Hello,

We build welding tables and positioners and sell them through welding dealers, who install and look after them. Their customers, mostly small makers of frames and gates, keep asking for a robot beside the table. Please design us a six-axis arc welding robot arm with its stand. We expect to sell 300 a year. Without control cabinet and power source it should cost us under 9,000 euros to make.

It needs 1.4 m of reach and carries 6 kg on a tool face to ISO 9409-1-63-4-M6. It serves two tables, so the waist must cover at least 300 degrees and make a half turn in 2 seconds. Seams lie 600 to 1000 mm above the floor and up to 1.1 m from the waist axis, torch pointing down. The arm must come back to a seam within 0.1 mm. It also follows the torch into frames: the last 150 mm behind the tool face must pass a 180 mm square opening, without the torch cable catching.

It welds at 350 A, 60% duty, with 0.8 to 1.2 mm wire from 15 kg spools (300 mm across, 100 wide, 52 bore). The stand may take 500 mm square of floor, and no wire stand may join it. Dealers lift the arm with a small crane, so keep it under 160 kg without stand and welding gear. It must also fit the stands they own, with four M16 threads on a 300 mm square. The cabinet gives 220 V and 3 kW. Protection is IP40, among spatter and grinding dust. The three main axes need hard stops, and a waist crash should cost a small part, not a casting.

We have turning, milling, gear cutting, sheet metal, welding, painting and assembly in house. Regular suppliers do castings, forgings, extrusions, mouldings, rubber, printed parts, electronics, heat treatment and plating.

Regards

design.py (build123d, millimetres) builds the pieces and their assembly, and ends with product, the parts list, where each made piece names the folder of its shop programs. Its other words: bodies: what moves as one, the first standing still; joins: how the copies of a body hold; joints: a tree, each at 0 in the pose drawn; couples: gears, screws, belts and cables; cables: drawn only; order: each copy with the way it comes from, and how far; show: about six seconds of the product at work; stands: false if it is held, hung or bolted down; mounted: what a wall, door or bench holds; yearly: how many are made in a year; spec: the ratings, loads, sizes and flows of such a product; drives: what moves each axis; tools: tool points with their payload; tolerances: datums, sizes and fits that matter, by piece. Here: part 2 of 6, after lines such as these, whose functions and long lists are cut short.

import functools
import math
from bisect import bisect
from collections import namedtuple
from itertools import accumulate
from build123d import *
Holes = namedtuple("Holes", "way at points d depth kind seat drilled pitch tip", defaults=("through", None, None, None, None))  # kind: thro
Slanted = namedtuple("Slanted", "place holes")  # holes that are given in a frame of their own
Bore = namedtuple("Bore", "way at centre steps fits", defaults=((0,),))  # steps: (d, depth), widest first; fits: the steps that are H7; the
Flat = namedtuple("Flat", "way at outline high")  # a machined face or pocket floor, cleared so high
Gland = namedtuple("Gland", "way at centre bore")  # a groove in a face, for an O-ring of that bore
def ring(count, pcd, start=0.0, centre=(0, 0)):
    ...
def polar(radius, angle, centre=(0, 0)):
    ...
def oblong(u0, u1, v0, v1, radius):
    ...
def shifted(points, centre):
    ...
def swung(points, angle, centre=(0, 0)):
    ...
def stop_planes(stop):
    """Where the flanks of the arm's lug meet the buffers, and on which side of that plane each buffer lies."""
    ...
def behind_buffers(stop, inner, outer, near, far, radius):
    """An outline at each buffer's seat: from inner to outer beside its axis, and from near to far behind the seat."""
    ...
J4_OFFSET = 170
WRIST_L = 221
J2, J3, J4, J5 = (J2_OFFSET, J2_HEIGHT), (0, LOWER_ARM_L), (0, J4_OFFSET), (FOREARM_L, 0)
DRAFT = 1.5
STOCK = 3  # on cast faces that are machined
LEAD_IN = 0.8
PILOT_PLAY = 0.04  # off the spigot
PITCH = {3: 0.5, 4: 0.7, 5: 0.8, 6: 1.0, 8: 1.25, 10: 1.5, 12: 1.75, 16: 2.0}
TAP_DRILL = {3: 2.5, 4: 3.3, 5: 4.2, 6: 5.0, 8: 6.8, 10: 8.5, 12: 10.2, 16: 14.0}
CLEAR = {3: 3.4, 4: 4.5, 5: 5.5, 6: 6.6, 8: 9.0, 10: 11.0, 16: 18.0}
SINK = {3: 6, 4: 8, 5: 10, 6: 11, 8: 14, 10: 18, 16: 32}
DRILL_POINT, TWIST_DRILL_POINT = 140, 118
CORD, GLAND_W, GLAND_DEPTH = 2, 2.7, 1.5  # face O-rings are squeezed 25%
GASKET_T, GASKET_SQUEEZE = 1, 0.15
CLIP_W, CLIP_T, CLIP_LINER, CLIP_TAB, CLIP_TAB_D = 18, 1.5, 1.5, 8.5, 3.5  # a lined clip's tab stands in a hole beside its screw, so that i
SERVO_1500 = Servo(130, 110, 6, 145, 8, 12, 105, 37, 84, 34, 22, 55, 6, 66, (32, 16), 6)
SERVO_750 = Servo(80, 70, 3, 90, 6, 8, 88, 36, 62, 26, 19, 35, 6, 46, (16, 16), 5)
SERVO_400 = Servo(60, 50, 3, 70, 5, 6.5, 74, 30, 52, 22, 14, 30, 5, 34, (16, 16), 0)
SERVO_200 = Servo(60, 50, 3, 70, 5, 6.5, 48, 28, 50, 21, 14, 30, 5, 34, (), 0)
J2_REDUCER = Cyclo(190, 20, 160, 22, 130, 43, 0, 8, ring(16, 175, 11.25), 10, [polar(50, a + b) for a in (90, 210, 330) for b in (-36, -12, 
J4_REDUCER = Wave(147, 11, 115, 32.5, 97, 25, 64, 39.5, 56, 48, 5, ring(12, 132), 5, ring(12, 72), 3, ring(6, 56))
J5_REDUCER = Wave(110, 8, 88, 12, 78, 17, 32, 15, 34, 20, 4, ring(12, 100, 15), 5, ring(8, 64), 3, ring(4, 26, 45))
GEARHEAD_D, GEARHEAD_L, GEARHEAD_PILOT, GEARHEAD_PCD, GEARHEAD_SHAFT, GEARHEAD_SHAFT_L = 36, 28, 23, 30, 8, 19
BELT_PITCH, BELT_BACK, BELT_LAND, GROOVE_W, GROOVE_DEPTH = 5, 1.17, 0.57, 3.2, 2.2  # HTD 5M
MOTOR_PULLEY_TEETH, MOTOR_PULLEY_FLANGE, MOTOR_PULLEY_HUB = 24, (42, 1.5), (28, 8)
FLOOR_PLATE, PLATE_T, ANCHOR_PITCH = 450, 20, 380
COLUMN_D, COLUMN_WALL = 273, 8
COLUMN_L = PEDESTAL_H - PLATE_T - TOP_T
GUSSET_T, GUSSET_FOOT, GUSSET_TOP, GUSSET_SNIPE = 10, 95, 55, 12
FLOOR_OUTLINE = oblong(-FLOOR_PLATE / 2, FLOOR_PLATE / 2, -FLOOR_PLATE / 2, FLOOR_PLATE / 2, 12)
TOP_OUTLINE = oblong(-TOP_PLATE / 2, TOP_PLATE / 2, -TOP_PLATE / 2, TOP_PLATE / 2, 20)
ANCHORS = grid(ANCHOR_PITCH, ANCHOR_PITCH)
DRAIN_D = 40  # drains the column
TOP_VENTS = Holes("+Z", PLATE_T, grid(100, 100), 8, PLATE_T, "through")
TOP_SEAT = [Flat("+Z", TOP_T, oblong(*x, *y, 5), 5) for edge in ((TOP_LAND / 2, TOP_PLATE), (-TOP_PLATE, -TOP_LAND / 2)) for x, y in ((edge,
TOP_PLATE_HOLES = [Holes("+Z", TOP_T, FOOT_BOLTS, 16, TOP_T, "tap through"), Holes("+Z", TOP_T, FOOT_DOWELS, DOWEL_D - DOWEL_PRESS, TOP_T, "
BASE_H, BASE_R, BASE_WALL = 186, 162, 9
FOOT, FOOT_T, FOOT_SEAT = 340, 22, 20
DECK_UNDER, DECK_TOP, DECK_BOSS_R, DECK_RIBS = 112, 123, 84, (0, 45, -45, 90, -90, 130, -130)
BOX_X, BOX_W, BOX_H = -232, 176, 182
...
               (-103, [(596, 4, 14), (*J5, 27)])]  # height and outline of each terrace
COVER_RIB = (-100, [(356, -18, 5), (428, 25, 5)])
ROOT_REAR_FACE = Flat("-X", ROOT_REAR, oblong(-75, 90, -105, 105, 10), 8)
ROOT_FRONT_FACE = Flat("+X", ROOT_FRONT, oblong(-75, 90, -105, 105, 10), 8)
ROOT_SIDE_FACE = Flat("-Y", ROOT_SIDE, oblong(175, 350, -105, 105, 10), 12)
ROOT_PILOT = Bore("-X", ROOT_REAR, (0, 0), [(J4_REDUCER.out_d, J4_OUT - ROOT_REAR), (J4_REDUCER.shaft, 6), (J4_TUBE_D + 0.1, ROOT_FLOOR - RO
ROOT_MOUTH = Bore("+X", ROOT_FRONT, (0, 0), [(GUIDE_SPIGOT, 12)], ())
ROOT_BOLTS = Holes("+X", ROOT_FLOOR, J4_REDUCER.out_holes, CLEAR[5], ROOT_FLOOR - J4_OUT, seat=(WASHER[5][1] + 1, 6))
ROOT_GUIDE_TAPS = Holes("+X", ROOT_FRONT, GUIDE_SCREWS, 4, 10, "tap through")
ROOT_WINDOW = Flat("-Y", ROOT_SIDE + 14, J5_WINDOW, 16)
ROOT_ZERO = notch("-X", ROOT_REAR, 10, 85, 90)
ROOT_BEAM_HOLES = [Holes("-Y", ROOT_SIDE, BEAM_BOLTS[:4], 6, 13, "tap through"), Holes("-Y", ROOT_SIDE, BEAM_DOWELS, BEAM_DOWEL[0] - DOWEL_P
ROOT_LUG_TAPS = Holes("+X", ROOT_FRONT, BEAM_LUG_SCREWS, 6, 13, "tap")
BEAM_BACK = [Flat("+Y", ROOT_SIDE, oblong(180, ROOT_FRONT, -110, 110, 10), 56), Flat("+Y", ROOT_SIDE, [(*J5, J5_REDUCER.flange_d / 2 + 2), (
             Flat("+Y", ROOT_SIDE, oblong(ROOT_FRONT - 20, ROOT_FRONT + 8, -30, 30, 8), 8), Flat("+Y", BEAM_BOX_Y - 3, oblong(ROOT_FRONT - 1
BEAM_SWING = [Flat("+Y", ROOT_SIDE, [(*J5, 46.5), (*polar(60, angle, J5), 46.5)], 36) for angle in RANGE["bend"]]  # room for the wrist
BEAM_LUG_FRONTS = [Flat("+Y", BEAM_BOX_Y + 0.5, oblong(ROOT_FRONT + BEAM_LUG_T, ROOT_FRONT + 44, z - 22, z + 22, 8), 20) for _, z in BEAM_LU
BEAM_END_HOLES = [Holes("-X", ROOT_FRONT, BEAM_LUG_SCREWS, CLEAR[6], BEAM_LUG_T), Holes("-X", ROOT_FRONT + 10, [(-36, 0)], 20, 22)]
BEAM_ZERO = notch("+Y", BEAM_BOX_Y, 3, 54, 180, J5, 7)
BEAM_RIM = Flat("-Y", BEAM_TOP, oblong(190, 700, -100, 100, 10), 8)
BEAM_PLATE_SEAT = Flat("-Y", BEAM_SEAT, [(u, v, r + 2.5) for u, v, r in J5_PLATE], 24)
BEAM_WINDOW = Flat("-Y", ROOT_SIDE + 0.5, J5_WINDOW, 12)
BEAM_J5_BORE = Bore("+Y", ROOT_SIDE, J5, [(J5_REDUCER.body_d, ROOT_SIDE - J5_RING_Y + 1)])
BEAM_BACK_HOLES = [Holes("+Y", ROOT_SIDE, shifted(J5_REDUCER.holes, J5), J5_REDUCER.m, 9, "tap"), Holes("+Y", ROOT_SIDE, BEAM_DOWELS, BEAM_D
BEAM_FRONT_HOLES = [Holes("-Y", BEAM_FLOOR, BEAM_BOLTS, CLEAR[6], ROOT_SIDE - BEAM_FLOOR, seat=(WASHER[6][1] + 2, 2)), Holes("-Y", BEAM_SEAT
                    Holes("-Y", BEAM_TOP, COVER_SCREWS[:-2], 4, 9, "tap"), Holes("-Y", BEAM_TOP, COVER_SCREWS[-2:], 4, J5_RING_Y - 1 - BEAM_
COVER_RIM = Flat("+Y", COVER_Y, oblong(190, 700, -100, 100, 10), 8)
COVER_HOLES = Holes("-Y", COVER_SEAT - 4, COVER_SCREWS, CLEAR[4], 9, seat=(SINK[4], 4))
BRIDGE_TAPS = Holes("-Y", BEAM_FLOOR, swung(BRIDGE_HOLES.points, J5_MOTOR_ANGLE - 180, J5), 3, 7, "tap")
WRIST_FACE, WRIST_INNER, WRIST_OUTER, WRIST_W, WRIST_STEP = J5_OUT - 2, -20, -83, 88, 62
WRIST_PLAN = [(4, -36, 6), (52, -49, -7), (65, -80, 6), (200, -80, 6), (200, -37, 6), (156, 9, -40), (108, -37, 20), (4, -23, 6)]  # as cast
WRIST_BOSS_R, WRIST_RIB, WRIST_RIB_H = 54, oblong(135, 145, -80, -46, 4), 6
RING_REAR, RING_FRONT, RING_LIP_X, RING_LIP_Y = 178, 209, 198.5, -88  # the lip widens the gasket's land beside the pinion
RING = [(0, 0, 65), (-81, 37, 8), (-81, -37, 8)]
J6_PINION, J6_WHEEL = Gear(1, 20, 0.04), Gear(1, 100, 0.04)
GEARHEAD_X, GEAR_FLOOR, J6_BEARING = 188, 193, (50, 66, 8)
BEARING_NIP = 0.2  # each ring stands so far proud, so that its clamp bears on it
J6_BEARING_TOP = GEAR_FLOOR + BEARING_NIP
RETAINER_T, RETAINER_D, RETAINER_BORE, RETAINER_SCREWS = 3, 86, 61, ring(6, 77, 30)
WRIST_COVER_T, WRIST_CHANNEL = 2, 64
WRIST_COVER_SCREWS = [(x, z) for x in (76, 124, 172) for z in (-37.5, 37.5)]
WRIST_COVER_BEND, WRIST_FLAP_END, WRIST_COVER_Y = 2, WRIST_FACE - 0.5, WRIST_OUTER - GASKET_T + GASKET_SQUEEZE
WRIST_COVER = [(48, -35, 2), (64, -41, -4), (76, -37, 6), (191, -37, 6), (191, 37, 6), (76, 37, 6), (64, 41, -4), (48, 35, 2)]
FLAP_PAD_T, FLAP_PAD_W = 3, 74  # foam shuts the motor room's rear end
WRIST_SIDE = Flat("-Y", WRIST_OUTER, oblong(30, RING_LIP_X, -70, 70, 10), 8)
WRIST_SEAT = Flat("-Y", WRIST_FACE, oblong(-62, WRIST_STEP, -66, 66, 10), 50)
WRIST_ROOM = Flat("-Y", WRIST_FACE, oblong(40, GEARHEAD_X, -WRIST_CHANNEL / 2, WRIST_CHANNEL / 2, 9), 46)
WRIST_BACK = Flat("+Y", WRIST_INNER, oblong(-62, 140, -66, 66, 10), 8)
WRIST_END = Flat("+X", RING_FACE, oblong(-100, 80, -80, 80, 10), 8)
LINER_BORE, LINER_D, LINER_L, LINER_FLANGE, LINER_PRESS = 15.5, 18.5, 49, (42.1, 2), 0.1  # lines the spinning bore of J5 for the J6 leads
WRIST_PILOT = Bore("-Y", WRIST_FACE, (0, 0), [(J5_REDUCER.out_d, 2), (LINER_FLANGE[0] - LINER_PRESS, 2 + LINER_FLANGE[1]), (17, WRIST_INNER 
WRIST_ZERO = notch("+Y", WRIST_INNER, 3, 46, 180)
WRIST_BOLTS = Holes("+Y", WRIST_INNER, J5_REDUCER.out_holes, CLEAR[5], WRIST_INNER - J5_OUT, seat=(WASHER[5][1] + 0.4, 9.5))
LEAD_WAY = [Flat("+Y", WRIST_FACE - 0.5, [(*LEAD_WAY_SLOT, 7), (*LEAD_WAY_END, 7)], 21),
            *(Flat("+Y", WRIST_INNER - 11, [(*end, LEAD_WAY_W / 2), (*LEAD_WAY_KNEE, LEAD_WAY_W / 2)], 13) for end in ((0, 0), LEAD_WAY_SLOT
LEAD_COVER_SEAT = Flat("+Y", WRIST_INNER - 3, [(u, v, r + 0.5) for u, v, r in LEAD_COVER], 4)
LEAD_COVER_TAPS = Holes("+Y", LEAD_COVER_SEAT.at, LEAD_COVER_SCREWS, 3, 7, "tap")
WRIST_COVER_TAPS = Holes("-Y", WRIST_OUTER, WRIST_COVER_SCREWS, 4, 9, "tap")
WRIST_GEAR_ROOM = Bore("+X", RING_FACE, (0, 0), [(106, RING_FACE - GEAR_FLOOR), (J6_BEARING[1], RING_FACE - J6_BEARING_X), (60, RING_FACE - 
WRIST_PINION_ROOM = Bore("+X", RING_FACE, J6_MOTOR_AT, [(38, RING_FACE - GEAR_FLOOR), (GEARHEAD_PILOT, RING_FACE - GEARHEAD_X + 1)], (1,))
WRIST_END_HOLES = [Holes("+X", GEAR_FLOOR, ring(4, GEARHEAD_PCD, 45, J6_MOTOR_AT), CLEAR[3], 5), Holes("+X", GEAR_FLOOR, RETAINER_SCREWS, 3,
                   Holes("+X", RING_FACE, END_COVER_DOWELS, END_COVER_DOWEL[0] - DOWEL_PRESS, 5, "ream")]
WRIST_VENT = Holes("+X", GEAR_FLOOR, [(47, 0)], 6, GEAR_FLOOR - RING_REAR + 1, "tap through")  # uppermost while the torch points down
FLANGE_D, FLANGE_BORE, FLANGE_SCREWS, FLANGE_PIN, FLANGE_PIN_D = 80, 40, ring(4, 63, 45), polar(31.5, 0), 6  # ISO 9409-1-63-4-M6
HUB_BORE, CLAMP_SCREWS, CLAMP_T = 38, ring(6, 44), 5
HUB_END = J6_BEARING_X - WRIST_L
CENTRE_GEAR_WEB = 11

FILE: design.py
CENTRE_GEAR = [(33, 3, 0.5), (J1_INPUT_D / 2, 3), (J1_INPUT_D / 2, 0, 0.5), (J1_WHEEL.module * (J1_WHEEL.teeth + 2) / 2, 0, 1), (J1_WHEEL.module * (J1_WHEEL.teeth + 2) / 2, J1_WHEEL_T, 1),
               (49, J1_WHEEL_T, 0.5), (49, CENTRE_GEAR_WEB), (33, CENTRE_GEAR_WEB, 0.5)]
CENTRE_GEAR_HOLES = Holes("+Z", CENTRE_GEAR_WEB, J1_INPUT_HOLES, CLEAR[6], CENTRE_GEAR_WEB - 3)
J1_PINION_FACE, J1_PINION_L, J1_PINION_HUB = 24, 38, 38
J1_PINION_BLANK = [(SERVO_1500.shaft / 2, 0, 0.5), (J1_PINION.module * (J1_PINION.teeth + 2) / 2, 0, 1), (J1_PINION.module * (J1_PINION.teeth + 2) / 2, J1_PINION_FACE, 1), (J1_PINION_HUB / 2, J1_PINION_FACE),
                   (J1_PINION_HUB / 2, J1_PINION_L, 0.5), (SERVO_1500.shaft / 2, J1_PINION_L, 0.5)]
J1_KEYWAY = (SERVO_1500.key, SERVO_1500.shaft / 2 + 2.8)  # DIN 6885: width, reach from the axis
J1_PINION_TAP = Holes("+Y", J1_PINION_HUB / 2, [(0, 31)], 5, 9, "tap through")
STOP_PIN = [(0, -STOP_SUNK), ((STOP_SHANK - PILOT_PLAY) / 2, -STOP_SUNK, 1), ((STOP_SHANK - PILOT_PLAY) / 2, 0), (STOP_D / 2, 2), (STOP_D / 2, STOP_PROUD, 1), (0, STOP_PROUD)]
STOP_GROOVE = (STOP_GROOVE_R, -STOP_SCREW_Z - STOP_GROOVE_W / 2, -STOP_SCREW_Z + STOP_GROOVE_W / 2)
STOP_PULLER = Holes("+Z", STOP_PROUD, [(0, 0)], 6, 10, "tap")  # for a puller
STOP_BUSH = [(7, -STOP_BUSH_L, 0.5), ((STOP_BUSH_D + STOP_PRESS) / 2, -STOP_BUSH_L, 1), ((STOP_BUSH_D + STOP_PRESS) / 2, 0, 0.3), (STOP_SHANK / 2, 0, 0.5), (STOP_SHANK / 2, -STOP_SUNK), (7, -STOP_SUNK)]
STOP_BUSH_HOLE = Holes("+X", STOP_BUSH_D / 2, [(0, -STOP_SCREW_Z)], 8, 7)
J4_PULLEY_R = round(J4_PULLEY_TEETH * BELT_PITCH / math.tau - BELT_LAND, 2)
J5_PULLEY_R = round(MOTOR_PULLEY_TEETH * BELT_PITCH / math.tau - BELT_LAND, 2)
J4_PULLEY_TOOTHED, J5_PULLEY_TOOTHED = (5.5, 19.5), (0, 11)  # z = 0 seats on the reducer's input
J4_PULLEY = [(J4_REDUCER.bore / 2, 0), (J4_REDUCER.in_d / 2, 0), (J4_REDUCER.in_d / 2, -2.5, 0.3), (J4_PULLEY_R + 2.5, -2.5, 0.3), (J4_PULLEY_R + 2.5, J4_PULLEY_TOOTHED[0]), (J4_PULLEY_R, J4_PULLEY_TOOTHED[0]),
             (J4_PULLEY_R, J4_PULLEY_TOOTHED[1], 0.3), (J4_REDUCER.bore / 2, J4_PULLEY_TOOTHED[1], 0.3)]
J5_FLANGE_D, J5_FLANGE_T = MOTOR_PULLEY_FLANGE[0], 1  # one flange is turned, the other a disc under the screws
J5_PULLEY = [(J5_REDUCER.bore / 2, 0), (J5_REDUCER.in_d / 2, 0), (J5_REDUCER.in_d / 2, -2, 0.3), (J5_FLANGE_D / 2, -2, 0.3), (J5_FLANGE_D / 2, 0, 0.5), (J5_PULLEY_R, 0), (J5_PULLEY_R, J5_PULLEY_TOOTHED[1], 0.3),
             (J5_REDUCER.bore / 2, J5_PULLEY_TOOTHED[1], 0.3)]
J4_PULLEY_HOLES = Holes("+Z", J4_PULLEY_TOOTHED[1], J4_REDUCER.in_holes, CLEAR[3], J4_PULLEY_TOOTHED[1])
J5_PULLEY_HOLES = Holes("+Z", J5_PULLEY_TOOTHED[1], J5_REDUCER.in_holes, CLEAR[3], J5_PULLEY_TOOTHED[1])
GUIDE_T, GUIDE_L = 5, 24
GUIDE = [(TORCH_TUBE_D / 2 + 0.1, -4, 0.8), (GUIDE_SPIGOT / 2 - 0.1, -4, 0.8), (GUIDE_SPIGOT / 2 - 0.1, 0), (GUIDE_D / 2, 0, 0.3), (GUIDE_D / 2, GUIDE_T, 0.5), (22, GUIDE_T), (22, GUIDE_L, 0.8), (CONDUIT_D / 2 + 0.25, GUIDE_L, 1.5),
         (CONDUIT_D / 2 + 0.25, 2), (TORCH_TUBE_D / 2 + 0.1, 2)]
GUIDE_HOLES = [Holes("+Z", GUIDE_T, GUIDE_SCREWS, CLEAR[4], GUIDE_T), Holes("+Z", GUIDE_T, [GUIDE_BUSH_AT], GUIDE_BUSH[1], GUIDE_T + 4)]
LINER = [(LINER_BORE / 2, 0, 1), (LINER_FLANGE[0] / 2, 0, 0.3), (LINER_FLANGE[0] / 2, LINER_FLANGE[1], 0.3), (LINER_D / 2, LINER_FLANGE[1]), (LINER_D / 2, LINER_L, 0.4), (LINER_BORE / 2, LINER_L, 0.6)]
J6_TEETH_Z = (-22.5, -14)
FLANGE = [(HUB_BORE / 2, HUB_END + BEARING_NIP, 0.3), (J6_BEARING[0] / 2, HUB_END + BEARING_NIP, 0.5), (J6_BEARING[0] / 2, J6_BEARING_TOP - WRIST_L), (27.5, J6_BEARING_TOP - WRIST_L), (27.5, J6_TEETH_Z[0]), (J6_WHEEL.teeth / 2 + 1, J6_TEETH_Z[0], 0.5),
          (J6_WHEEL.teeth / 2 + 1, J6_TEETH_Z[1], 0.5), (FLANGE_D / 2, J6_TEETH_Z[1]), (FLANGE_D / 2, 0, 0.8), (FLANGE_BORE / 2, 0, 0.8), (FLANGE_BORE / 2, -7), (HUB_BORE / 2, -9)]
FLANGE_HOLES = [Holes("+Z", 0, FLANGE_SCREWS, 6, 10, "tap"), Holes("+Z", 0, [FLANGE_PIN], FLANGE_PIN_D, 8, "ream"), Holes("-Z", HUB_END + BEARING_NIP, CLAMP_SCREWS, 3, 7, "tap")]
CLAMP_RING = [(CONDUIT_D / 2 + 0.5, 0, 0.3), (28, 0, 0.3), (28, CLAMP_T, 0.5), (CONDUIT_D / 2 + 0.5, CLAMP_T, 1)]
CLAMP_HOLES = Holes("+Z", CLAMP_T, CLAMP_SCREWS, CLEAR[3], CLAMP_T)
J6_PINION_X, J6_PINION_L, J6_KEYWAY = 197, 10.5, (2, GEARHEAD_SHAFT / 2 + 1)
J6_PINION_BLANK = [(GEARHEAD_SHAFT / 2, 0, 0.3), (J6_PINION.teeth / 2 + 1, 0, 0.5), (J6_PINION.teeth / 2 + 1, J6_PINION_L, 0.5), (GEARHEAD_SHAFT / 2, J6_PINION_L, 0.3)]

# ---------------------------------------------------------------- welding set
MOUNT_T, MOUNT_D, MOUNT_L = 8, 48, 66
TORCH_BODY_L, TORCH_NUT_L, NECK_D, NECK_STRAIGHT, NECK_R, NECK_ANGLE, NECK_END, NOZZLE_D, NOZZLE_L = 68, 26, 18, 44, 70, 30, 22, 24, 62
FEEDER_MOTOR_AT, FEEDER_ROLL_X, FEEDER_INLET, FEEDER_OUTLET = (-20, 236), -45, -124, 32
FEEDER_SQUARE, FEEDER_SQUARE_L = oblong(-4, 4, -4, 4, 1), 7  # the ends of the motor's and the roll's shaft, in a plastic coupling
FEEDER_FRAME_HOLES, FEEDER_MOTOR_HOLES, INSULATOR_Y, INSULATOR_T = ring(3, 50, 40), ring(3, 50, 20), 22, 20  # the frame is live; a disc with staggered screws keeps the motor's case off it
INSULATOR = [(12, 0, 0.5), (35, 0, 0.5), (35, INSULATOR_T, 0.5), (12, INSULATOR_T, 0.5)]
INSULATOR_HOLES = [Holes("-Z", 0, [(u, -v) for u, v in FEEDER_FRAME_HOLES], 5, 13, "tap"), Holes("-Z", 0, FEEDER_MOTOR_HOLES, CLEAR[5], INSULATOR_T, seat=(SINK[5], 13))]
HOOD_TOP = 105
HARNESS_D, WELD_CABLE_D, WIRE_CONDUIT_D, TORCH_CABLE_D, WRIST_LEAD_D = 28, BUNDLE[6][2], 8, 24, 6


# ================================================================ modelling helpers
WAY = {"+X": Vector(1, 0, 0), "-X": Vector(-1, 0, 0), "+Y": Vector(0, 1, 0), "-Y": Vector(0, -1, 0), "+Z": Vector(0, 0, 1), "-Z": Vector(0, 0, -1)}
UP = (Align.CENTER, Align.CENTER, Align.MIN)
UPRIGHT = Plane((0, 0, 0), x_dir=(0, 0, 1), z_dir=(0, 1, 0))  # for lofts that run along z and are parted across y


def sign(way):
    return 1 if way[0] == "+" else -1


def point(way, at, uv):
    return Vector(*{"X": (at, *uv[:2]), "Y": (uv[0], at, uv[1]), "Z": (*uv[:2], at)}[way[-1]])


def seat(way, at=0.0, uv=(0, 0), turn=0.0):
    """The place of a piece whose z axis looks along way."""
    return Location(Plane(point(way, at, uv), x_dir=(0, 1, 0) if way[1] == "X" else (1, 0, 0), z_dir=WAY[way])) * Rot(0, 0, turn)


def about(centre, *turn):
    return Pos(*centre) * Rot(*turn) * Pos(*centre).inverse()


def arcs(outline, inset=0.0):
    """For each circle of an outline: where the band meets it, passes it and leaves it, its radius and the angle that it turns."""
    circles = [(u, v, r - inset) for u, v, r in outline]
    normals = [math.degrees(math.atan2(b[1] - a[1], b[0] - a[0]) - math.acos((a[2] - b[2]) / math.dist(a[:2], b[:2]))) for a, b in zip(circles, circles[1:] + circles[:1])]
    found = []
    for k, (u, v, r) in enumerate(circles):
        sweep = (normals[k] - normals[k - 1]) % 360 - (360 if outline[k][2] < 0 else 0)
        found.append((*(polar(r, normals[k - 1] + sweep * share, (u, v)) for share in (0, 0.5, 1)), r, sweep))
    return found


def band(way, at, outline, inset=0.0):
    """The face inside an outline."""
    if len(outline) == 1:
        return Face(Wire.make_circle(outline[0][2] - inset, Plane(seat(way, at, outline[0]))))
    corners = [[point(way, at, p) for p in corner[:3]] for corner in arcs(outline, inset)]
    edges = [edge for a, b in zip(corners, corners[1:] + corners[:1]) for edge in (Edge.make_three_point_arc(*a), Edge.make_line(a[2], b[0]))]
    face = Face(Wire(edges))
    return face if face.normal_at().dot(WAY[way]) > 0 else -face


def prism(way, start, end, outline, inset=0.0):
    return Solid.extrude(band(way, start, outline, inset), WAY[way] * sign(way) * (end - start))


def pad(way, start, end, outline, inset=0.0, edge=0.0, draft=DRAFT):
    """A boss or pocket that narrows by its draft from start to end, with a round edge there."""
    solid = Solid.extrude_taper(band(way, start, outline, inset), WAY[way] * abs(end - start), draft)
    return solid.fillet(edge, max(solid.faces(), key=lambda face: face.center().dot(WAY[way])).edges()) if edge else solid


def both_ways(axis, parting, low, high, outline, inset=0.0, edge=0.0):
    """A boss with draft to both sides of the parting."""
    return [pad("-" + axis, parting, low, outline, inset, edge), pad("+" + axis, parting, high, outline, inset, edge)]


def blend(part, boss, radius):
    """Adds a boss to the part that is being built, with a fillet round its foot."""
    add(boss)
    fillet(part.edges(Select.NEW), radius)


def ruled(way, *sections):
    """A faceted body through (at, outline, inset) sections."""
    return Solid.make_loft([band(way, *section).outer_wire() for section in sections], ruled=True)


def chamfered(profile):
    points = []
    for k, corner in enumerate(profile):
        sides = (profile[k - 1], profile[(k + 1) % len(profile)]) if len(corner) > 2 else ()
        points += [tuple(c + (s - c) * corner[2] / math.dist(side[:2], corner[:2]) for c, s in zip(corner[:2], side)) for side in sides] or [corner]
    return points


def turned(profile):
    """The solid that a (radius, z, chamfer) section sweeps round z."""
    return Solid.revolve(Face(Wire.make_polygon([(r, 0, z) for r, z in chamfered(profile)])), 360, Axis.Z)


def hole_section(holes):
    """A hole from its mouth at z = 0 down. Blind ones are drilled deeper than they are tapped or reamed, and end in the drill's point."""
    r, mouth = holes.d / 2, [(holes.seat[0] / 2, 30), (holes.seat[0] / 2, -holes.seat[1]), (holes.d / 2, -holes.seat[1])] if holes.seat else [(holes.d / 2, 1)]
    if holes.kind.endswith("through"):
        return [(0, mouth[0][1]), *mouth, (r, -holes.depth - 1.5), (0, -holes.depth - 1.5)]
    core, deep = pilot_hole(holes)
    return list(dict.fromkeys([(0, mouth[0][1]), *mouth, (r, -holes.depth), (core / 2, -holes.depth), (core / 2, -deep), (0, -deep - core / 2 / math.tan(math.radians((holes.tip or DRILL_POINT) / 2)))]))


def pilot_hole(holes):
    """Diameter and depth of the drill."""
    if holes.kind.startswith("tap"):
        return holes.d - holes.pitch if holes.pitch else TAP_DRILL[holes.d], holes.drilled or holes.depth + 2 * PITCH[holes.d]
    return (round(holes.d - 0.2, 1), holes.drilled or holes.depth + 1) if holes.kind.startswith("ream") else (holes.d, holes.depth)


def bore_section(bore):
    tops, r = [LEAD_IN] + [depth for _, depth in bore.steps], bore.steps[0][0] / 2
    return [(0, STOCK + 3), (r + LEAD_IN, STOCK + 3), (r + LEAD_IN, 0), *(p for (d, depth), top in zip(bore.steps, tops) for p in ((d / 2, -top), (d / 2, -depth))), (0, -tops[-1])]


def machine(*features):
    """Cuts faces, grooves, bores and holes in the part that is being built."""
    for feature in features:
        if isinstance(feature, Flat):
            add(prism(feature.way, feature.at, feature.at + sign(feature.way) * feature.high, feature.outline), mode=Mode.SUBTRACT)
        elif isinstance(feature, Gland):
            inner, outer = ((feature.bore + CORD + side * GLAND_W) / 2 for side in (-1, 1))
            add(seat(feature.way, feature.at, feature.centre) * turned([(inner, -GLAND_DEPTH), (outer, -GLAND_DEPTH), (outer, 1), (inner, 1)]), mode=Mode.SUBTRACT)
        elif isinstance(feature, Bore):
            add(seat(feature.way, feature.at, feature.centre) * turned(bore_section(feature)), mode=Mode.SUBTRACT)
        else:
            place, holes = feature if isinstance(feature, Slanted) else (Location(), feature)
            with Locations(*(place * seat(holes.way, holes.at, p) for p in holes.points)):
                add(turned(hole_section(holes)), mode=Mode.SUBTRACT)


def buffer_seats(stop):
    """The places of a joint's two buffers, z away from the lug that carries them."""
    return [Location(Plane(point("+Y", stop.y, swung([(stop.radius, side * stop.buffer.length)], angle, stop.centre)[0]), x_dir=(0, 1, 0), z_dir=point("+Y", 0, polar(1, angle - side * 90))))
            for angle, side in stop_planes(stop)]


def buffer_taps(stop):
    return [Slanted(place, Holes("+Z", 0, [(0, 0)], stop.buffer.m, stop.buffer.stud + 2, "tap")) for place in buffer_seats(stop)]


def stop_lugs(stop, foot, top):
    """The two cast lugs that carry the buffers, each on a foot that ties it to the barrel."""
    half = stop.buffer.d / 2 + 2
    feet = [solid for outline in behind_buffers(stop, -45, half + 3, -STOCK - 3, stop.thick + 3, 7) for solid in both_ways("Y", 0, foot, 12, outline, edge=2)]
    return feet + [pad("-Y", foot + 1, top, outline, edge=2) for outline in behind_buffers(stop, -half, half, -STOCK, stop.thick, 5)]


def cored(bore, print_l=0.0, steps=None):
    """What the core leaves of a bore: its steps less the stock, run out by print_l at the mouth."""
    steps = steps or bore.steps
    tops = [-STOCK - print_l] + [depth - STOCK for _, depth in steps[:-1]] + [steps[-1][1]]
    return seat(bore.way, bore.at, bore.centre) * turned([(0, -tops[0]), *(p for (d, _), a, b in zip(steps, tops, tops[1:]) for p in ((d / 2 - STOCK, -a), (d / 2 - STOCK, -b))), (0, -tops[-1])])


def tooth_gaps(gear, z0, z1):
    """The gaps of a 20 degree involute gear, with a tooth on +x."""
    pitch_r = gear.module * gear.teeth / 2
    base_r, root_r, tip_r = pitch_r * math.cos(math.radians(20)), pitch_r - 1.25 * gear.module, pitch_r + 1.1 * gear.module
    involute = lambda r: math.tan(math.acos(base_r / r)) - math.acos(base_r / r)
    half = lambda r: math.degrees((math.pi * gear.module + 2 * gear.backlash) / (4 * pitch_r) - involute(pitch_r) + involute(max(r, base_r)))
    foot = max(root_r, base_r)
    sides = [[Vector(*polar(r, side * half(r)), z0) for r in (root_r, foot, (foot + tip_r) / 2, tip_r)] for side in (-1, 1)]
    edges = [Edge.make_three_point_arc(*flank[1:]) for flank in sides] + [Edge.make_line(sides[0][k], sides[1][k]) for k in (0, 3)]
    edges += [Edge.make_line(*flank[:2]) for flank in sides if foot > root_r]
    gap = Solid.extrude(Face(Wire.combine(edges)[0]), (0, 0, z1 - z0))
    return [gap.rotate(Axis.Z, (k + 0.5) * 360 / gear.teeth) for k in range(gear.teeth)]


def belt_grooves(teeth, radius, z0, z1):
    """The grooves of a 5M pulley, the first on +x."""
    groove = prism("+Z", z0, z1, [(radius - GROOVE_DEPTH + GROOVE_W / 2, 0, GROOVE_W / 2), (radius + 2, 0, GROOVE_W / 2)])
    return [groove.rotate(Axis.Z, k * 360 / teeth) for k in range(teeth)]


def section(x, y0, y1, z0, z1, n, mid):
    """The outline of a flowing body across x. n: 2 an ellipse, 6 nearly square. Both halves lean in from mid by the draft."""
    y, half, edges = (y0 + y1) / 2, (y1 - y0) / 2, []
    for high in (z1 - mid, z0 - mid):
        lean = min(2 * math.tan(math.radians(DRAFT)) * abs(high), 0.6 * half)
        turns = [k * math.pi / 400 for k in range(401)]
        rise = [abs(math.sin(t)) ** (2 / n) if 0 < k < 400 else 0 for k, t in enumerate(turns)]
        fine = [Vector(x, y + (half - lean * r) * math.copysign(abs(math.cos(t)) ** (2 / n), math.cos(t)), mid + high * r) for t, r in zip(turns, rise)]
        run = [0, *accumulate((b - a).length for a, b in zip(fine, fine[1:]))]
        spots = [(bisect(run, s := run[-1] * k / 12) - 1, s) for k in range(1, 12)]
        points = [fine[0], *(fine[i] + (fine[i + 1] - fine[i]) * ((s - run[i]) / (run[i + 1] - run[i])) for i, s in spots), fine[-1]]
        ways = [Vector(0, -lean, way * high).normalized() * (run[-1] / 12) for way in (1, -1)]
        edges.append(Edge.make_spline(points, ways, parameters=list(range(13)), scale=False))
    return Wire(edges)


def barrel_end(row, depth):
    """Rows that close a flowing body as a barrel about its z."""
    x, y0, y1, z0, z1, n, mid = row
    y, rows = (y0 + y1) / 2, []
    for f in (0.12, 0.2, 0.3, 0.4, 0.5, 0.6, 0.7, 0.8, 0.87, 0.93, 0.97, 0.99, 1):
        fz = 1 - (1 - f) ** 4 * 1.3
        rows.append((x + depth * (1 - math.sqrt(1 - f * f)), y + (y0 - y) * f, y + (y1 - y) * f, mid + (z0 - mid) * fz, mid + (z1 - mid) * fz, n, mid))
    return rows


def even(rows, count):
    """Rows at even steps, on curves that pass through the given ones and never overshoot them."""
    steps = [math.hypot(b[0] - a[0], max(abs(v - u) for u, v in zip(a[1:5], b[1:5]))) for a, b in zip(rows, rows[1:])]
    rates = [[(v - u) / h for u, v in zip(a, b)] for a, b, h in zip(rows, rows[1:], steps)]
    slopes = [rates[0], *([2 * p * q / (p + q) if p * q > 0 else 0 for p, q in zip(a, b)] for a, b in zip(rates, rates[1:])), rates[-1]]
    found = []
    for i in range(count):
        s, k = i * sum(steps) / (count - 1), 0
        while k < len(steps) - 1 and s > steps[k]:
            s, k = s - steps[k], k + 1
        t, h = s / steps[k], steps[k]
        found.append([(1 + 2 * t) * (1 - t) ** 2 * a + t * (1 - t) ** 2 * h * p + t * t * (3 - 2 * t) * b + t * t * (t - 1) * h * q for a, b, p, q in zip(rows[k], rows[k + 1], slopes[k], slopes[k + 1])])
    return found


def flowing(rows, parting, count, barrels=False):
    """A smooth upright body through rows (z, x0, x1, y0, y1, fullness), widest at the parting, or at mid-depth if it has none."""
    rows = [(*row, (row[3] + row[4]) / 2 if parting is None else parting) for row in rows]
    if barrels:
        rows = barrel_end(rows[0], (rows[0][2] - rows[0][1]) / 2) + rows[1:-1] + barrel_end(rows[-1], (rows[-1][1] - rows[-1][2]) / 2)[::-1]
    return Solid.make_loft([UPRIGHT * section(*row) for row in even(rows, count)])


def plate(way, start, end, outline, *holes):
    """Adds a flat blank with (d, points) holes to the part that is being built."""
    add(prism(way, start, end, outline))
    for d, points in holes:
        add([prism(way, start, end, [(*p, d / 2)]) for p in points], mode=Mode.SUBTRACT)


# ================================================================ castings: the outside as cast, the room inside, the machined piece
@functools.cache
def base_blank():
    with BuildPart() as blank:
        add(pad("+Z", -STOCK, BASE_H + STOCK, [(0, 0, BASE_R)]))
        blend(blank, pad("+Z", -STOCK, BOX_H, oblong(BOX_X - 8, -100, -BOX_W / 2 - 4, BOX_W / 2 + 4, 10), edge=5), 6)
        blend(blank, pad("+Z", -STOCK, FOOT_T, oblong(-FOOT / 2, FOOT / 2, -FOOT / 2, FOOT / 2, 20), edge=3), 4)
        add(pad("-Z", BASE_H + STOCK, DECK_TOP, [(0, 0, BASE_R - BASE_WALL - 4)], edge=6, draft=2), mode=Mode.SUBTRACT)
        add(pad("+Z", DECK_TOP, BASE_PILOT.at, [(0, 0, DECK_BOSS_R)], draft=10))
        add(pad("+Z", DECK_TOP, J1_LUG_TOP, J1_LUG, edge=2))
    return blank.part


@functools.cache
def base_room(print_l=0.0):
    with BuildPart() as room:
        add(prism("+X", BOX_X + 16, -120, BOX_ROOM))
        add(prism("+Z", 0, BASE_H, [(0, 0, BASE_R)]), mode=Mode.SUBTRACT)
        add(pad("+Z", -STOCK, DECK_UNDER, [(0, 0, BASE_R - BASE_WALL)], edge=6))
        for angle in DECK_RIBS:  # ribs under the deck
            add(Rot(0, 0, angle) * prism("+Y", -4, 4, [(156, 52, 4), (156, 116, 4), (78, 116, 4)]), mode=Mode.SUBTRACT)
        add(prism("+Y", SLEEVE_D / 2 + 3, BASE_R, [(0, DRAIN_Z, 10)]), mode=Mode.SUBTRACT)
        add(pad("-Z", DECK_UNDER, SLEEVE_BOSS_Z, [(0, 0, SLEEVE_BOSS_R)], draft=5), mode=Mode.SUBTRACT)
        add(prism("+X", BOX_X - 10 - print_l, BOX_X + 20, BOX_WINDOW))
        add(prism("+X", -171, -120, oblong(-66, 66, PANEL_Z - 72, DECK_UNDER - 1, 12)))
        add(prism("+Z", SLEEVE_BOSS_Z - 1, BASE_PILOT.at + print_l, [(0, 0, SLEEVE_D / 2 - STOCK)]))
    return room.part


def make_base():
    with BuildPart() as base:
        add(base_blank())
        add(base_room(), mode=Mode.SUBTRACT)
        machine(BASE_SOLE, BASE_RIM, BASE_PANEL, BASE_PILOT, BASE_GLAND, BASE_SPOTS, BASE_CARRIER, BASE_DOWELS, BASE_PANEL_TAPS, BASE_EARTH, BASE_EYES, BASE_ZERO, *BASE_DRAIN)
        machine(SLEEVE_GLAND, BASE_SIGHT, BASE_RECESS, BASE_BOTTOM_TAPS)
    return base.part


@functools.cache
def turret_blank():
    with BuildPart() as blank:
        add(turned([(0, J1_SEAT - STOCK - 5), *TURRET_DISC[1:]]))
        add(flowing(LEG, 0, 12))
        add(pad("-Y", 0, J2_SEAT - STOCK, CHEEK, edge=4))
        add(pad("+Y", 0, J2_MOTOR_SEAT + STOCK, CHEEK, edge=4))
        add(both_ways("Y", 0, J2_SEAT + 2, J2_MOTOR_SEAT - 2, CHEEK_PAD, edge=2))
        add(stop_lugs(J2_STOP, J2_SEAT - STOCK, J2_LUG_TOP))
        add(pad("-Y", 0, -58, LEG_RIB, edge=2))
        add(both_ways("Y", 0, -70, 70, oblong(J1_MOTOR_AT[0] - 69, -20, 204, TURRET_TOP + STOCK + 2, 8), edge=5))
        add(both_ways("Y", 0, -50, 50, oblong(-50, 47, 204, TURRET_TOP + STOCK + 1, 8), edge=5))
        for face, outline in zip(TURRET_PADS, SIDE_PADS):
            add(pad(face.way, 0, face.at + sign(face.way) * STOCK, outline))
    return blank.part

@functools.cache
def turret_rooms(print_l=0.0):
    with BuildPart() as gear_room:
        add(Solid.revolve(band("+Y", 0, DISC_POCKET), 360, Axis.Z))
        add([Rot(0, 0, angle) * prism("+Z", 160, 240, oblong(110, 160, -5, 5, 2)) for angle in DISC_RIBS], mode=Mode.SUBTRACT)
        add([prism("+Z", 160, 240, outline) for outline in (oblong(100, 170, -34, 34, 2), [(*J1_MOTOR_AT, 38)])], mode=Mode.SUBTRACT)
        add([prism("+Y", -170, -140, [(*at, 10)]) for at in TURRET_PAD_TAPS[1].points], mode=Mode.SUBTRACT)
        add(cored(TURRET_GEAR_ROOM, 6 + print_l, [TURRET_GEAR_ROOM.steps[0], (SLEEVE_BORE, TURRET_TOP - J1_SEAT + 6 + print_l)]))
        add(cored(TURRET_PINION_ROOM, 3 + print_l, [(TURRET_PINION_ROOM.steps[1][0], TURRET_PINION_ROOM.steps[1][1] - STOCK)]))
    with BuildPart() as leg_room:
        add(flowing(LEG_ROOM, 0, 8))
        add(prism("+Y", -70 - print_l, 70 + print_l, LEG_WINDOW))
    barrel = [(J2_REDUCER.pilot_d, J2_MOTOR_SEAT - J2_MOTOR_WALL - J2_SEAT + STOCK), (SERVO_1500.pilot, TURRET_J2_BORE.steps[1][1] + print_l)]
    return gear_room.part, leg_room.part, cored(TURRET_J2_BORE, print_l, barrel)


def make_turret():
    with BuildPart() as turret:
        add(turret_blank())
        for room in turret_rooms():
            add(room, mode=Mode.SUBTRACT)
        machine(TURRET_SOLE, TURRET_DECK, TURRET_CROWN, TURRET_RIGHT, TURRET_LEFT, *TURRET_PADS, *TURRET_BUFFER_SEATS)
        machine(TURRET_GEAR_ROOM, TURRET_SEAL_BORE, TURRET_PINION_ROOM, TURRET_J2_BORE, TURRET_STOP_BORE, *TURRET_GLANDS, *TURRET_ZEROS)
        machine(TURRET_CASE_TAPS, TURRET_J1_MOTOR_TAPS, TURRET_J2_TAPS, TURRET_J2_MOTOR_TAPS, *TURRET_PAD_TAPS, *TURRET_GREASE, *buffer_taps(J2_STOP), TURRET_CROWN_TAPS, TURRET_STOP_TAP)
    return turret.part


@functools.cache
def lower_arm_blank():
    with BuildPart() as blank:
        add(flowing(ARM, ARM_PARTING, 40, barrels=True))
        for face in ARM_FACES:
            *centre, radius = face.outline[0]
            blend(blank, seat("+Y", ARM_PARTING, centre, 180) * Solid.make_cone(radius - 9, radius - 10, face.at + STOCK - ARM_PARTING), 3)
        for outline, tip in ARM_LUGS:
            blend(blank, pad("+Y", ARM_PARTING + 1, tip, outline, inset=-1, edge=1.5), 3)
        for pilot in ARM_PILOTS:
            add(pad("-Y", pilot.at + STOCK, pilot.at - ARM_SPIGOT - ARM_WELL[1], [(*pilot.centre, ARM_WELL[0])], edge=3, draft=10), mode=Mode.SUBTRACT)
        for face in ARM_CLIP_FACES:
            blend(blank, pad("-Y", face.at + 20, face.at - STOCK, face.outline, inset=6, draft=5), 3)
    return blank.part


INNER_CLIP_SEAT = seat("-Y", ARM_INNER_CLIP_Y, ARM_INNER_CLIP, 180) * Rot(-ARM_INNER_TILT, 0, 0) * Rot(0, 0, -ARM_INNER_LEAN)
INNER_CLIP_HOLES = [Slanted(INNER_CLIP_SEAT, holes) for holes in ARM_INNER_HOLES]


@functools.cache
def lower_arm_room(print_l=0.0):
    with BuildPart() as room:
        add(flowing(ARM_ROOM, None, 22))
        add([prism("-Y", depth, -156 - print_l, window) for window, depth in zip(ARM_WINDOWS, (-120, -100))])
        for outline, floor in ARM_LUG_BOSSES:  # bosses behind the stop lugs and clips
            add(prism("-Y", -60, floor, outline), mode=Mode.SUBTRACT)
        add(INNER_CLIP_SEAT * prism("-Z", 0, -32, oblong(-14, 34, -12, 12, 8)), mode=Mode.SUBTRACT)
        for face in ARM_CLIP_FACES:
            add(prism("+Y", face.at, face.at + 19, face.outline, inset=11), mode=Mode.SUBTRACT)
        for centre, radius, floor in ARM_CUPS:
            add(seat("-Y", floor, centre) * turned([(0, 0), (radius - 2, 0, 4), (radius + 6, 56), (radius + 6, 57 + print_l), (0, 57 + print_l)]))
        for (centre, radius, floor), start in zip(ARM_CUPS, (30, 90)):  # three ribs part each cup into pockets
            rib = prism("+Y", -4, 4, [(20, -4, 4), (radius + 8, -4, 4), (radius + 8, 32, 4), (20, 6, 4)])
            add([seat("-Y", floor, centre, start + angle) * rib for angle in (0, 120, 240)], mode=Mode.SUBTRACT)
    return room.part


def make_lower_arm():
    with BuildPart() as arm:
        add(lower_arm_blank())
        add(lower_arm_room(), mode=Mode.SUBTRACT)
        machine(*ARM_FACES, *ARM_CLIP_FACES, *ARM_PILOTS, *ARM_GLANDS, *ARM_BOLTS, *ARM_DRAINS, *ARM_ZEROS, *ARM_CLIP_TAPS, *ARM_CLIP_TABS, *INNER_CLIP_HOLES)
    return arm.part


@functools.cache
def elbow_housing_blank():
    with BuildPart() as blank:
        add(ruled("+X", (SLAB_REAR - 8, SLAB, 0), (SLAB_FRONT - 12, SLAB, 0), (SLAB_FRONT + 1, SLAB, 8)))
        add(Part() + both_ways("Y", 0, -145, 125, oblong(SLAB_REAR - 6, SLAB_FRONT, -20, 320, 5)), mode=Mode.INTERSECT)
        add(pad("+X", SLAB_REAR - 8, SLAB_FRONT, ARM_RELIEF, draft=ARM_RELIEF_SLOPE), mode=Mode.SUBTRACT)
        blend(blank, seat("+X", SLAB_FRONT - 10, J4) * turned([(0, 0), (84, 0), (77, 17), (0, 17)]), 3)
        add(both_ways("Y", 0, J3_SEAT + 5, J3_MOTOR_SEAT - 5, NECK, edge=4))
        blend(blank, Part() + both_ways("Y", 0, J3_SEAT - STOCK, J3_MOTOR_SEAT + STOCK, [(0, 0, J3_BARREL_R + 1), (*J3_EAR, 12)], edge=2), 3)
        add(stop_lugs(J3_STOP, J3_SEAT - STOCK, J3_LUG_TOP))
        add(both_ways("Y", 0, J3_SEAT + 3, J3_MOTOR_SEAT - 2, oblong(-36, 42, 60, FEEDER_PAD_Z + STOCK, 6)))
    return blank.part


@functools.cache
def elbow_housing_rooms(print_l=0.0):
    with BuildPart() as belt_room:
        add(pad("+X", SLAB_REAR - 8 - print_l, SLAB_FRONT - 12, SLAB_MOUTH, edge=4, draft=0.01))
        add(prism("+X", SLAB_REAR + 18, SLAB_FRONT - 12, SLAB_SUMP))
        add(cored(ELBOW_J4_BORE, 3 + print_l))
    return belt_room.part, cored(ELBOW_J3_BORE, print_l, [ELBOW_J3_BORE.steps[0], (SERVO_750.pilot, ELBOW_J3_BORE.steps[1][1] + print_l)])


def make_elbow_housing():
    with BuildPart() as housing:
        add(elbow_housing_blank())
        for room in elbow_housing_rooms():
            add(room, mode=Mode.SUBTRACT)
        machine(ELBOW_RIGHT, ELBOW_LEFT, ELBOW_REAR, ELBOW_FRONT, ELBOW_TOP, ELBOW_FEEDER_PAD, ELBOW_J3_BORE, ELBOW_J4_BORE, ELBOW_GLAND)
        machine(*ELBOW_BUFFER_SEATS, *ELBOW_ZEROS, *buffer_taps(J3_STOP))
        machine(ELBOW_J3_TAPS, ELBOW_J3_MOTOR_TAPS, ELBOW_GREASE, ELBOW_J4_TAPS, ELBOW_COVER_SEAT_TAPS, ELBOW_FEEDER_TAPS, ELBOW_LOAD_TAPS)
    return housing.part


@functools.cache
def forearm_root_blank():
    return ruled("+X", (ROOT_REAR - STOCK, ROOT_SECTIONS[0], 0), (ROOT_FRONT - 2, ROOT_SECTIONS[1], 0), (ROOT_FRONT + STOCK, ROOT_SECTIONS[1], 1.5))


@functools.cache
def forearm_root_room(print_l=0.0):
    with BuildPart() as room:
        add(ruled("+X", (ROOT_FLOOR, ROOT_ROOM[0], 0), (ROOT_FRONT - 10, ROOT_ROOM[1], 0)))
        add(cored(ROOT_MOUTH, print_l))
        add(prism("+X", ROOT_REAR - STOCK - print_l, ROOT_FLOOR + 1, [(0, 0, J4_TUBE_D / 2 - STOCK)]))
    return room.part


def make_forearm_root():
    with BuildPart() as root:
        add(forearm_root_blank())
        add(forearm_root_room(), mode=Mode.SUBTRACT)
        machine(ROOT_REAR_FACE, ROOT_FRONT_FACE, ROOT_SIDE_FACE, ROOT_PILOT, ROOT_MOUTH, ROOT_WINDOW, ROOT_ZERO, ROOT_BOLTS, ROOT_GUIDE_TAPS, ROOT_LUG_TAPS, *ROOT_BEAM_HOLES)
    return root.part


@functools.cache
def forearm_beam_blank():
    with BuildPart() as blank:
        add(pad("-Y", ROOT_SIDE + STOCK, BEAM_TOP - STOCK, BEAM))
        add(pad("+Y", BEAM_TOP - STOCK, BEAM_FLOOR, BEAM, BEAM_WALL, 2, 2), mode=Mode.SUBTRACT)  # the belt's channel
        add([pad("-Y", BEAM_FLOOR + 1, BEAM_TOP - STOCK, [(*at, 6.2)], draft=2) for at in COVER_SCREWS])
        add([pad("-Y", BEAM_FLOOR + 1, BEAM_TOP + 1, rib, edge=1.5, draft=2) for rib in BEAM_RIBS])
        add(pad("-Y", ROOT_SIDE + STOCK, J5_RING_Y, [(*J5, J5_REDUCER.flange_d / 2 + 0.5)], edge=4))
        add(ruled("+Y", (ROOT_SIDE + STOCK, BEAM_BOX, 0), (BEAM_BOX_Y, BEAM_BOX_CROWN, 1.5)))
        fillet(blank.faces().sort_by(Axis.Y)[-1].edges(), 4)
        add([pad("+Y", ROOT_SIDE + STOCK, BEAM_LUG_TOP, lug, edge=2) for lug in BEAM_LUGS])
        add(pad("+Y", ROOT_SIDE + STOCK, BEAM_BOX_Y - 1, BEAM_KNEE, edge=2))
    return blank.part


@functools.cache
def forearm_beam_room(print_l=0.0):
    floor = BEAM_FLOOR + BEAM_BOX_WALL
    with BuildPart() as room:
        add(ruled("+Y", (floor, BEAM_BOX, BEAM_BOX_WALL), (BEAM_BOX_Y - BEAM_BOX_WALL, BEAM_BOX_CROWN, BEAM_BOX_WALL + 1.5)))
        split(bisect_by=Plane.YZ.offset(BEAM_BOX_END), keep=Keep.BOTTOM)
        add(prism("+Y", BEAM_BACK[3].at - BEAM_BOX_WALL, BEAM_BOX_Y, BEAM_BACK[3].outline, -4), mode=Mode.SUBTRACT)
        add([pad("-Y", floor + 1, BEAM_FLOOR - 1 - print_l, outline, draft=3) for outline in BEAM_PRINTS])
    return room.part


def make_forearm_beam():
    with BuildPart() as beam:
        add(forearm_beam_blank())
        add(forearm_beam_room(), mode=Mode.SUBTRACT)
        machine(*BEAM_BACK, BEAM_RIM, BEAM_PLATE_SEAT, BEAM_WINDOW, BEAM_J5_BORE, BEAM_ZERO, *BEAM_BACK_HOLES, *BEAM_FRONT_HOLES)
        machine(*BEAM_SWING, *BEAM_LUG_FRONTS, *BEAM_END_HOLES, BRIDGE_TAPS)
    return beam.part


@functools.cache
def forearm_cover_blank():
    with BuildPart() as blank:
        add(pad("-Y", COVER_PARTING, COVER_HOLES.at, BEAM, 0.8, 2.5, 3))
        for height, outline in (*COVER_STEPS, COVER_RIB):
            blend(blank, pad("-Y", COVER_HOLES.at + 1, height, outline, edge=1.5, draft=8), 2)
    return blank.part


@functools.cache
def forearm_cover_room():
    ceiling = COVER_HOLES.at + COVER_WALL
    with BuildPart() as room:
        add(pad("-Y", COVER_PARTING, ceiling, BEAM, BEAM_WALL + 0.5, draft=8))
        for height, outline in COVER_STEPS:
            add(pad("-Y", ceiling + 1, height + COVER_WALL, outline, COVER_WALL, draft=8))
        add([pad("+Y", ceiling - 1, COVER_PARTING, [(*at, 6.2)], draft=3) for at in COVER_SCREWS], mode=Mode.SUBTRACT)
    return room.part


def make_forearm_cover():
    with BuildPart() as cover:
        add(forearm_cover_blank())
        add(forearm_cover_room(), mode=Mode.SUBTRACT)
        machine(COVER_RIM, COVER_HOLES)
    return cover.part


@functools.cache
def wrist_body_blank():
    with BuildPart() as boss:
        add(prism("+Y", -50, -10, [(0, 0, WRIST_BOSS_R)]))
        add(Part() + both_ways("Z", 0, -58, 58, oblong(-64, 64, WRIST_FACE - STOCK - 0.5, WRIST_INNER + STOCK + 0.5, 5)), mode=Mode.INTERSECT)
    with BuildPart() as blank:
        add(prism("+X", RING_REAR - 5, RING_FRONT + 8, RING))
        add(Part() + both_ways("Z", 0, -70, 70, oblong(RING_REAR - 1, RING_FRONT + STOCK + 1, RING_LIP_Y, 80, 3)), mode=Mode.INTERSECT)
        add(both_ways("Z", 0, -WRIST_W / 2, WRIST_W / 2, WRIST_PLAN, edge=3))
        add(pad("-Z", 4 - WRIST_W / 2, -WRIST_W / 2 - WRIST_RIB_H, WRIST_RIB, edge=2))
        add(boss.part)
    return blank.part


@functools.cache
def wrist_body_room(print_l=0.0):
    return prism("+X", RING_REAR - 2 - print_l, RING_FRONT + STOCK + 2 + print_l, [(0, 0, 27)])


def make_wrist_body():
    with BuildPart() as wrist:
        add(wrist_body_blank())
        add(wrist_body_room(), mode=Mode.SUBTRACT)
        machine(WRIST_SIDE, WRIST_SEAT, WRIST_ROOM, WRIST_BACK, WRIST_END, WRIST_PILOT, WRIST_ZERO, WRIST_GEAR_ROOM, WRIST_PINION_ROOM)
        machine(WRIST_BOLTS, LEAD_COVER_SEAT, *LEAD_WAY, LEAD_COVER_TAPS, WRIST_COVER_TAPS, *WRIST_END_HOLES, WRIST_VENT)
    return wrist.part


# ================================================================ pedestal and sheet pieces
def make_floor_plate():
    with BuildPart() as part:
        plate("+Z", 0, PLATE_T, FLOOR_OUTLINE, (CLEAR[16], ANCHORS), (DRAIN_D, [(0, 0)]))
    return part.part


def make_column():
    with BuildPart() as part:
        Cylinder(COLUMN_D / 2, COLUMN_L, align=UP)
        Hole(COLUMN_D / 2 - COLUMN_WALL)
    return part.part


def make_top_plate():
    with BuildPart() as part:
        plate("+Z", 0, PLATE_T, TOP_OUTLINE, (TOP_VENTS.d, TOP_VENTS.points))
        machine(*TOP_SEAT, *TOP_PLATE_HOLES)
    return part.part


def make_gusset():
    with BuildPart() as part:
        with BuildSketch():
            Polygon((GUSSET_SNIPE, 0), (GUSSET_FOOT, 0), (GUSSET_FOOT, 25), (GUSSET_TOP, COLUMN_L), (GUSSET_SNIPE, COLUMN_L), (0, COLUMN_L - GUSSET_SNIPE), (0, GUSSET_SNIPE), align=None)
        extrude(amount=GUSSET_T)
    return part.part


def make_connector_plate():
    with BuildPart() as part:
        plate("+Z", 0, PANEL_T, PANEL_OUTLINE, (CLEAR[5], PANEL_SCREWS), (WELD_SOCKET_D + 0.5, [WELD_SOCKET_AT]), (GAS_PORT_D + 0.5, [GAS_PORT_AT]), (CLEAR[3], shifted(BOARD_HOLES, (0, BOARD_Z))),
              (CLEAR[6], LEAD_FRAME_POSTS))
        for at in HAN_AT:
            add(prism("+Z", 0, PANEL_T, shifted(oblong(-HAN_CUTOUT[0] / 2, HAN_CUTOUT[0] / 2, -HAN_CUTOUT[1] / 2, HAN_CUTOUT[1] / 2, 3), at)), mode=Mode.SUBTRACT)
        machine(PANEL_TAPS)
    return part.part


def make_battery_board():
    with BuildPart() as part:
        plate("+Z", 0, BOARD_T, oblong(-BOARD[0] / 2, BOARD[0] / 2, -BOARD[1] / 2, BOARD[1] / 2, BOARD_CORNER), (3.2, BOARD_HOLES), (2.64, CELL_PEGS))
    return part.part


def make_bottom_plate():
    with BuildPart() as part:
        plate("+Z", BOTTOM_SUNK - BOTTOM_T, BOTTOM_SUNK, BOTTOM, (CLEAR[4], BOTTOM_SCREWS))
    return part.part


def make_grommet_plate():
    with BuildPart() as part:
        plate("+Z", 0, GROMMET_PLATE_T, GROMMET_PLATE, (SLEEVE_BORE, [(0, 0)]), (CLEAR[6], GROMMET_SCREWS))
    return part.part

WING_AXIS = Axis((WING_X, WING_BEND - SIDE_PAD_Y, 0), (0, 0, -1))
WING = about(WING_AXIS.position, 0, 0, -WING_ANGLE)
BRACKET_CLIP_SEATS = [face * seat("-Y", CONDUIT_BRACKET_Y, *clip) for face, clip in zip((WING, Location()), BRACKET_CLIP_AT)]
BRACKET_CLIP_HOLES = [Slanted(place, Holes("+Z", 0, [(x, 0)], d, CONDUIT_BRACKET_T, kind)) for x, d, kind in ((0, 6, "tap through"), (-CLIP_TAB, CLIP_TAB_D, "through")) for place in BRACKET_CLIP_SEATS]


def make_conduit_bracket():
    with BuildPart() as part:
        plate("-Y", -SIDE_PAD_Y, CONDUIT_BRACKET_Y, CONDUIT_BRACKET, (CLEAR[8], TURRET_PAD_TAPS[1].points))
        wing = split(bisect_by=Plane.YZ.offset(WING_X), keep=Keep.BOTTOM, mode=Mode.PRIVATE)
        split(bisect_by=Plane.YZ.offset(WING_X))
        revolve(part.faces().sort_by(Axis.X)[0], WING_AXIS, WING_ANGLE)
        add(WING * wing)
        machine(*BRACKET_CLIP_HOLES)
    return part.part


def make_spool_foot():
    with BuildPart() as part:
        plate("+Y", SIDE_PAD_Y, SIDE_PAD_Y + SPOOL_BRACKET_T, oblong(*SPOOL_FOOT, *SPOOL_FOOT_Z, 6), (CLEAR[8], TURRET_PAD_TAPS[0].points))
    return part.part


def make_spool_post():
    wide, deep, wall = SPOOL_POST
    with BuildPart() as part:
        with BuildSketch():
            RectangleRounded(wide, deep, 2 * wall)
            RectangleRounded(wide - 2 * wall, deep - 2 * wall, wall, mode=Mode.SUBTRACT)
        extrude(amount=SPOOL_POST_Z[1] - SPOOL_POST_Z[0])
    return part.part


def make_spool_bracket():
    with BuildPart() as part:
        plate("+Y", SPOOL_BRACKET_Y - SPOOL_BRACKET_T, SPOOL_BRACKET_Y, SPOOL_ARM, (CLEAR[10], [SPOOL_AT]), (CLEAR[6], [WIRE_POST_AT]))
    return part.part


def make_elbow_cover():
    with BuildPart() as part:
        plate("+X", ELBOW_COVER_X, SLAB_REAR, ELBOW_COVER, (CLEAR[5], ELBOW_COVER_SCREWS))
        add(prism("+X", ELBOW_COVER_X, SLAB_REAR, BELT_WINDOW), mode=Mode.SUBTRACT)
        add(prism("+X", ELBOW_COVER_X, SLAB_REAR, [(J4_MOTOR_AT[0] - nearer, J4_OFFSET, MOTOR_PULLEY_FLANGE[0] / 2 + 3) for nearer in (0, HOOK_IN)]), mode=Mode.SUBTRACT)
        machine(*ELBOW_COVER_TAPS)
    return part.part


def make_belt_hatch():
    """The upper of two halves round the cable tube."""
    with BuildPart() as part:
        plate("+Z", 0, HATCH_T, oblong(-HATCH[0], HATCH[0], -HATCH[1], HATCH[1], 8), (J4_TUBE_D + 2 * EDGE_BUSH + 1.6, [(0, 0)]), (CLEAR[4], shifted(HATCH_SCREWS, (0, -J4_OFFSET))))
        split(bisect_by=Plane.XZ.offset(-HATCH_GAP), keep=Keep.BOTTOM)
    return part.part


def slots(way, start, end, points, width, angle):
    """Slots along the belt, which runs at that angle."""
    return [prism(way, start, end, [(*polar(side * TAKE_UP, angle, p), width / 2) for side in (-1, 1)]) for p in points]


def make_j4_motor_plate():
    with BuildPart() as part:
        plate("-X", ELBOW_COVER_X, J4_MOTOR_SEAT, J4_PLATE, (SERVO_400.pilot + 0.3, [J4_MOTOR_AT]))
        add(slots("-X", ELBOW_COVER_X, J4_MOTOR_SEAT, J4_PLATE_HOLES, CLEAR[5], 0), mode=Mode.SUBTRACT)
        machine(J4_PLATE_TAPS)
    return part.part


def make_j5_motor_plate():
    with BuildPart() as part:
        plate("-Y", BEAM_SEAT, BEAM_SEAT - MOTOR_PLATE_T, J5_PLATE, (SERVO_200.pilot + 0.3, [J5_MOTOR_AT]))
        add(slots("-Y", BEAM_SEAT, BEAM_SEAT - MOTOR_PLATE_T, J5_PLATE_HOLES, CLEAR[4], J5_MOTOR_ANGLE), mode=Mode.SUBTRACT)
        machine(J5_PLATE_TAPS)
    return part.part


def make_forearm_gasket():
    with BuildPart() as part:
        add(prism("-Y", BEAM_TOP, GASKET_Y, BEAM, 1))
        add(prism("-Y", BEAM_TOP, GASKET_Y, BEAM, BEAM_WALL), mode=Mode.SUBTRACT)
        add([prism("-Y", BEAM_TOP, GASKET_Y, [(*at, 5.5)]) for at in COVER_SCREWS])
        add([prism("-Y", BEAM_TOP, GASKET_Y, [(*at, CLEAR[4] / 2)]) for at in COVER_SCREWS], mode=Mode.SUBTRACT)
    return part.part


def make_wrist_cover():
    t, outer, rear = WRIST_COVER_T, WRIST_COVER_Y - WRIST_COVER_T, WRIST_STEP - WRIST_COVER_BEND
    with BuildPart() as part:
        with BuildSketch() as profile:
            Polygon((rear - t, outer), (RING_FRONT, outer), (RING_FRONT, WRIST_COVER_Y), (rear, WRIST_COVER_Y), (rear, WRIST_FLAP_END), (rear - t, WRIST_FLAP_END), align=None)
            for radius, corner in ((WRIST_COVER_BEND, (rear, WRIST_COVER_Y)), (WRIST_COVER_BEND + t, (rear - t, outer))):
                fillet([v for v in profile.vertices() if math.dist((v.X, v.Y), corner) < 0.01], radius)
        extrude(amount=WRIST_W, both=True)
        add(prism("+Y", -100, 0, WRIST_COVER), mode=Mode.INTERSECT)
        add([prism("+Y", outer, WRIST_COVER_Y, [(*at, CLEAR[4] / 2)]) for at in WRIST_COVER_SCREWS], mode=Mode.SUBTRACT)
    return part.part


def make_wrist_gasket():
    with BuildPart() as part:
        plate("-Y", WRIST_OUTER, WRIST_OUTER - GASKET_T, WRIST_COVER, (CLEAR[4], WRIST_COVER_SCREWS))
        add(prism("-Y", WRIST_OUTER, WRIST_OUTER - GASKET_T, WRIST_ROOM.outline), mode=Mode.SUBTRACT)
        split(bisect_by=Plane.YZ.offset(WRIST_STEP))
    return part.part


def make_flap_pad():
    rear = WRIST_STEP - WRIST_COVER_BEND
    with BuildPart() as part:
        plate("+X", rear, rear + FLAP_PAD_T, oblong(WRIST_OUTER - 0.4, WRIST_FACE + 0.5, -FLAP_PAD_W / 2, FLAP_PAD_W / 2, 1))
    return part.part


def make_j5_pulley_flange():
    with BuildPart() as part:
        plate("+Z", 0, J5_FLANGE_T, [(0, 0, J5_FLANGE_D / 2)], (J5_REDUCER.bore, [(0, 0)]), (CLEAR[3], J5_REDUCER.in_holes))
    return part.part


def make_bearing_retainer():
    with BuildPart() as part:
        plate("+X", J6_BEARING_TOP, J6_BEARING_TOP + RETAINER_T, [(0, 0, RETAINER_D / 2)], (RETAINER_BORE, [(0, 0)]), (CLEAR[3], RETAINER_SCREWS))
    return part.part
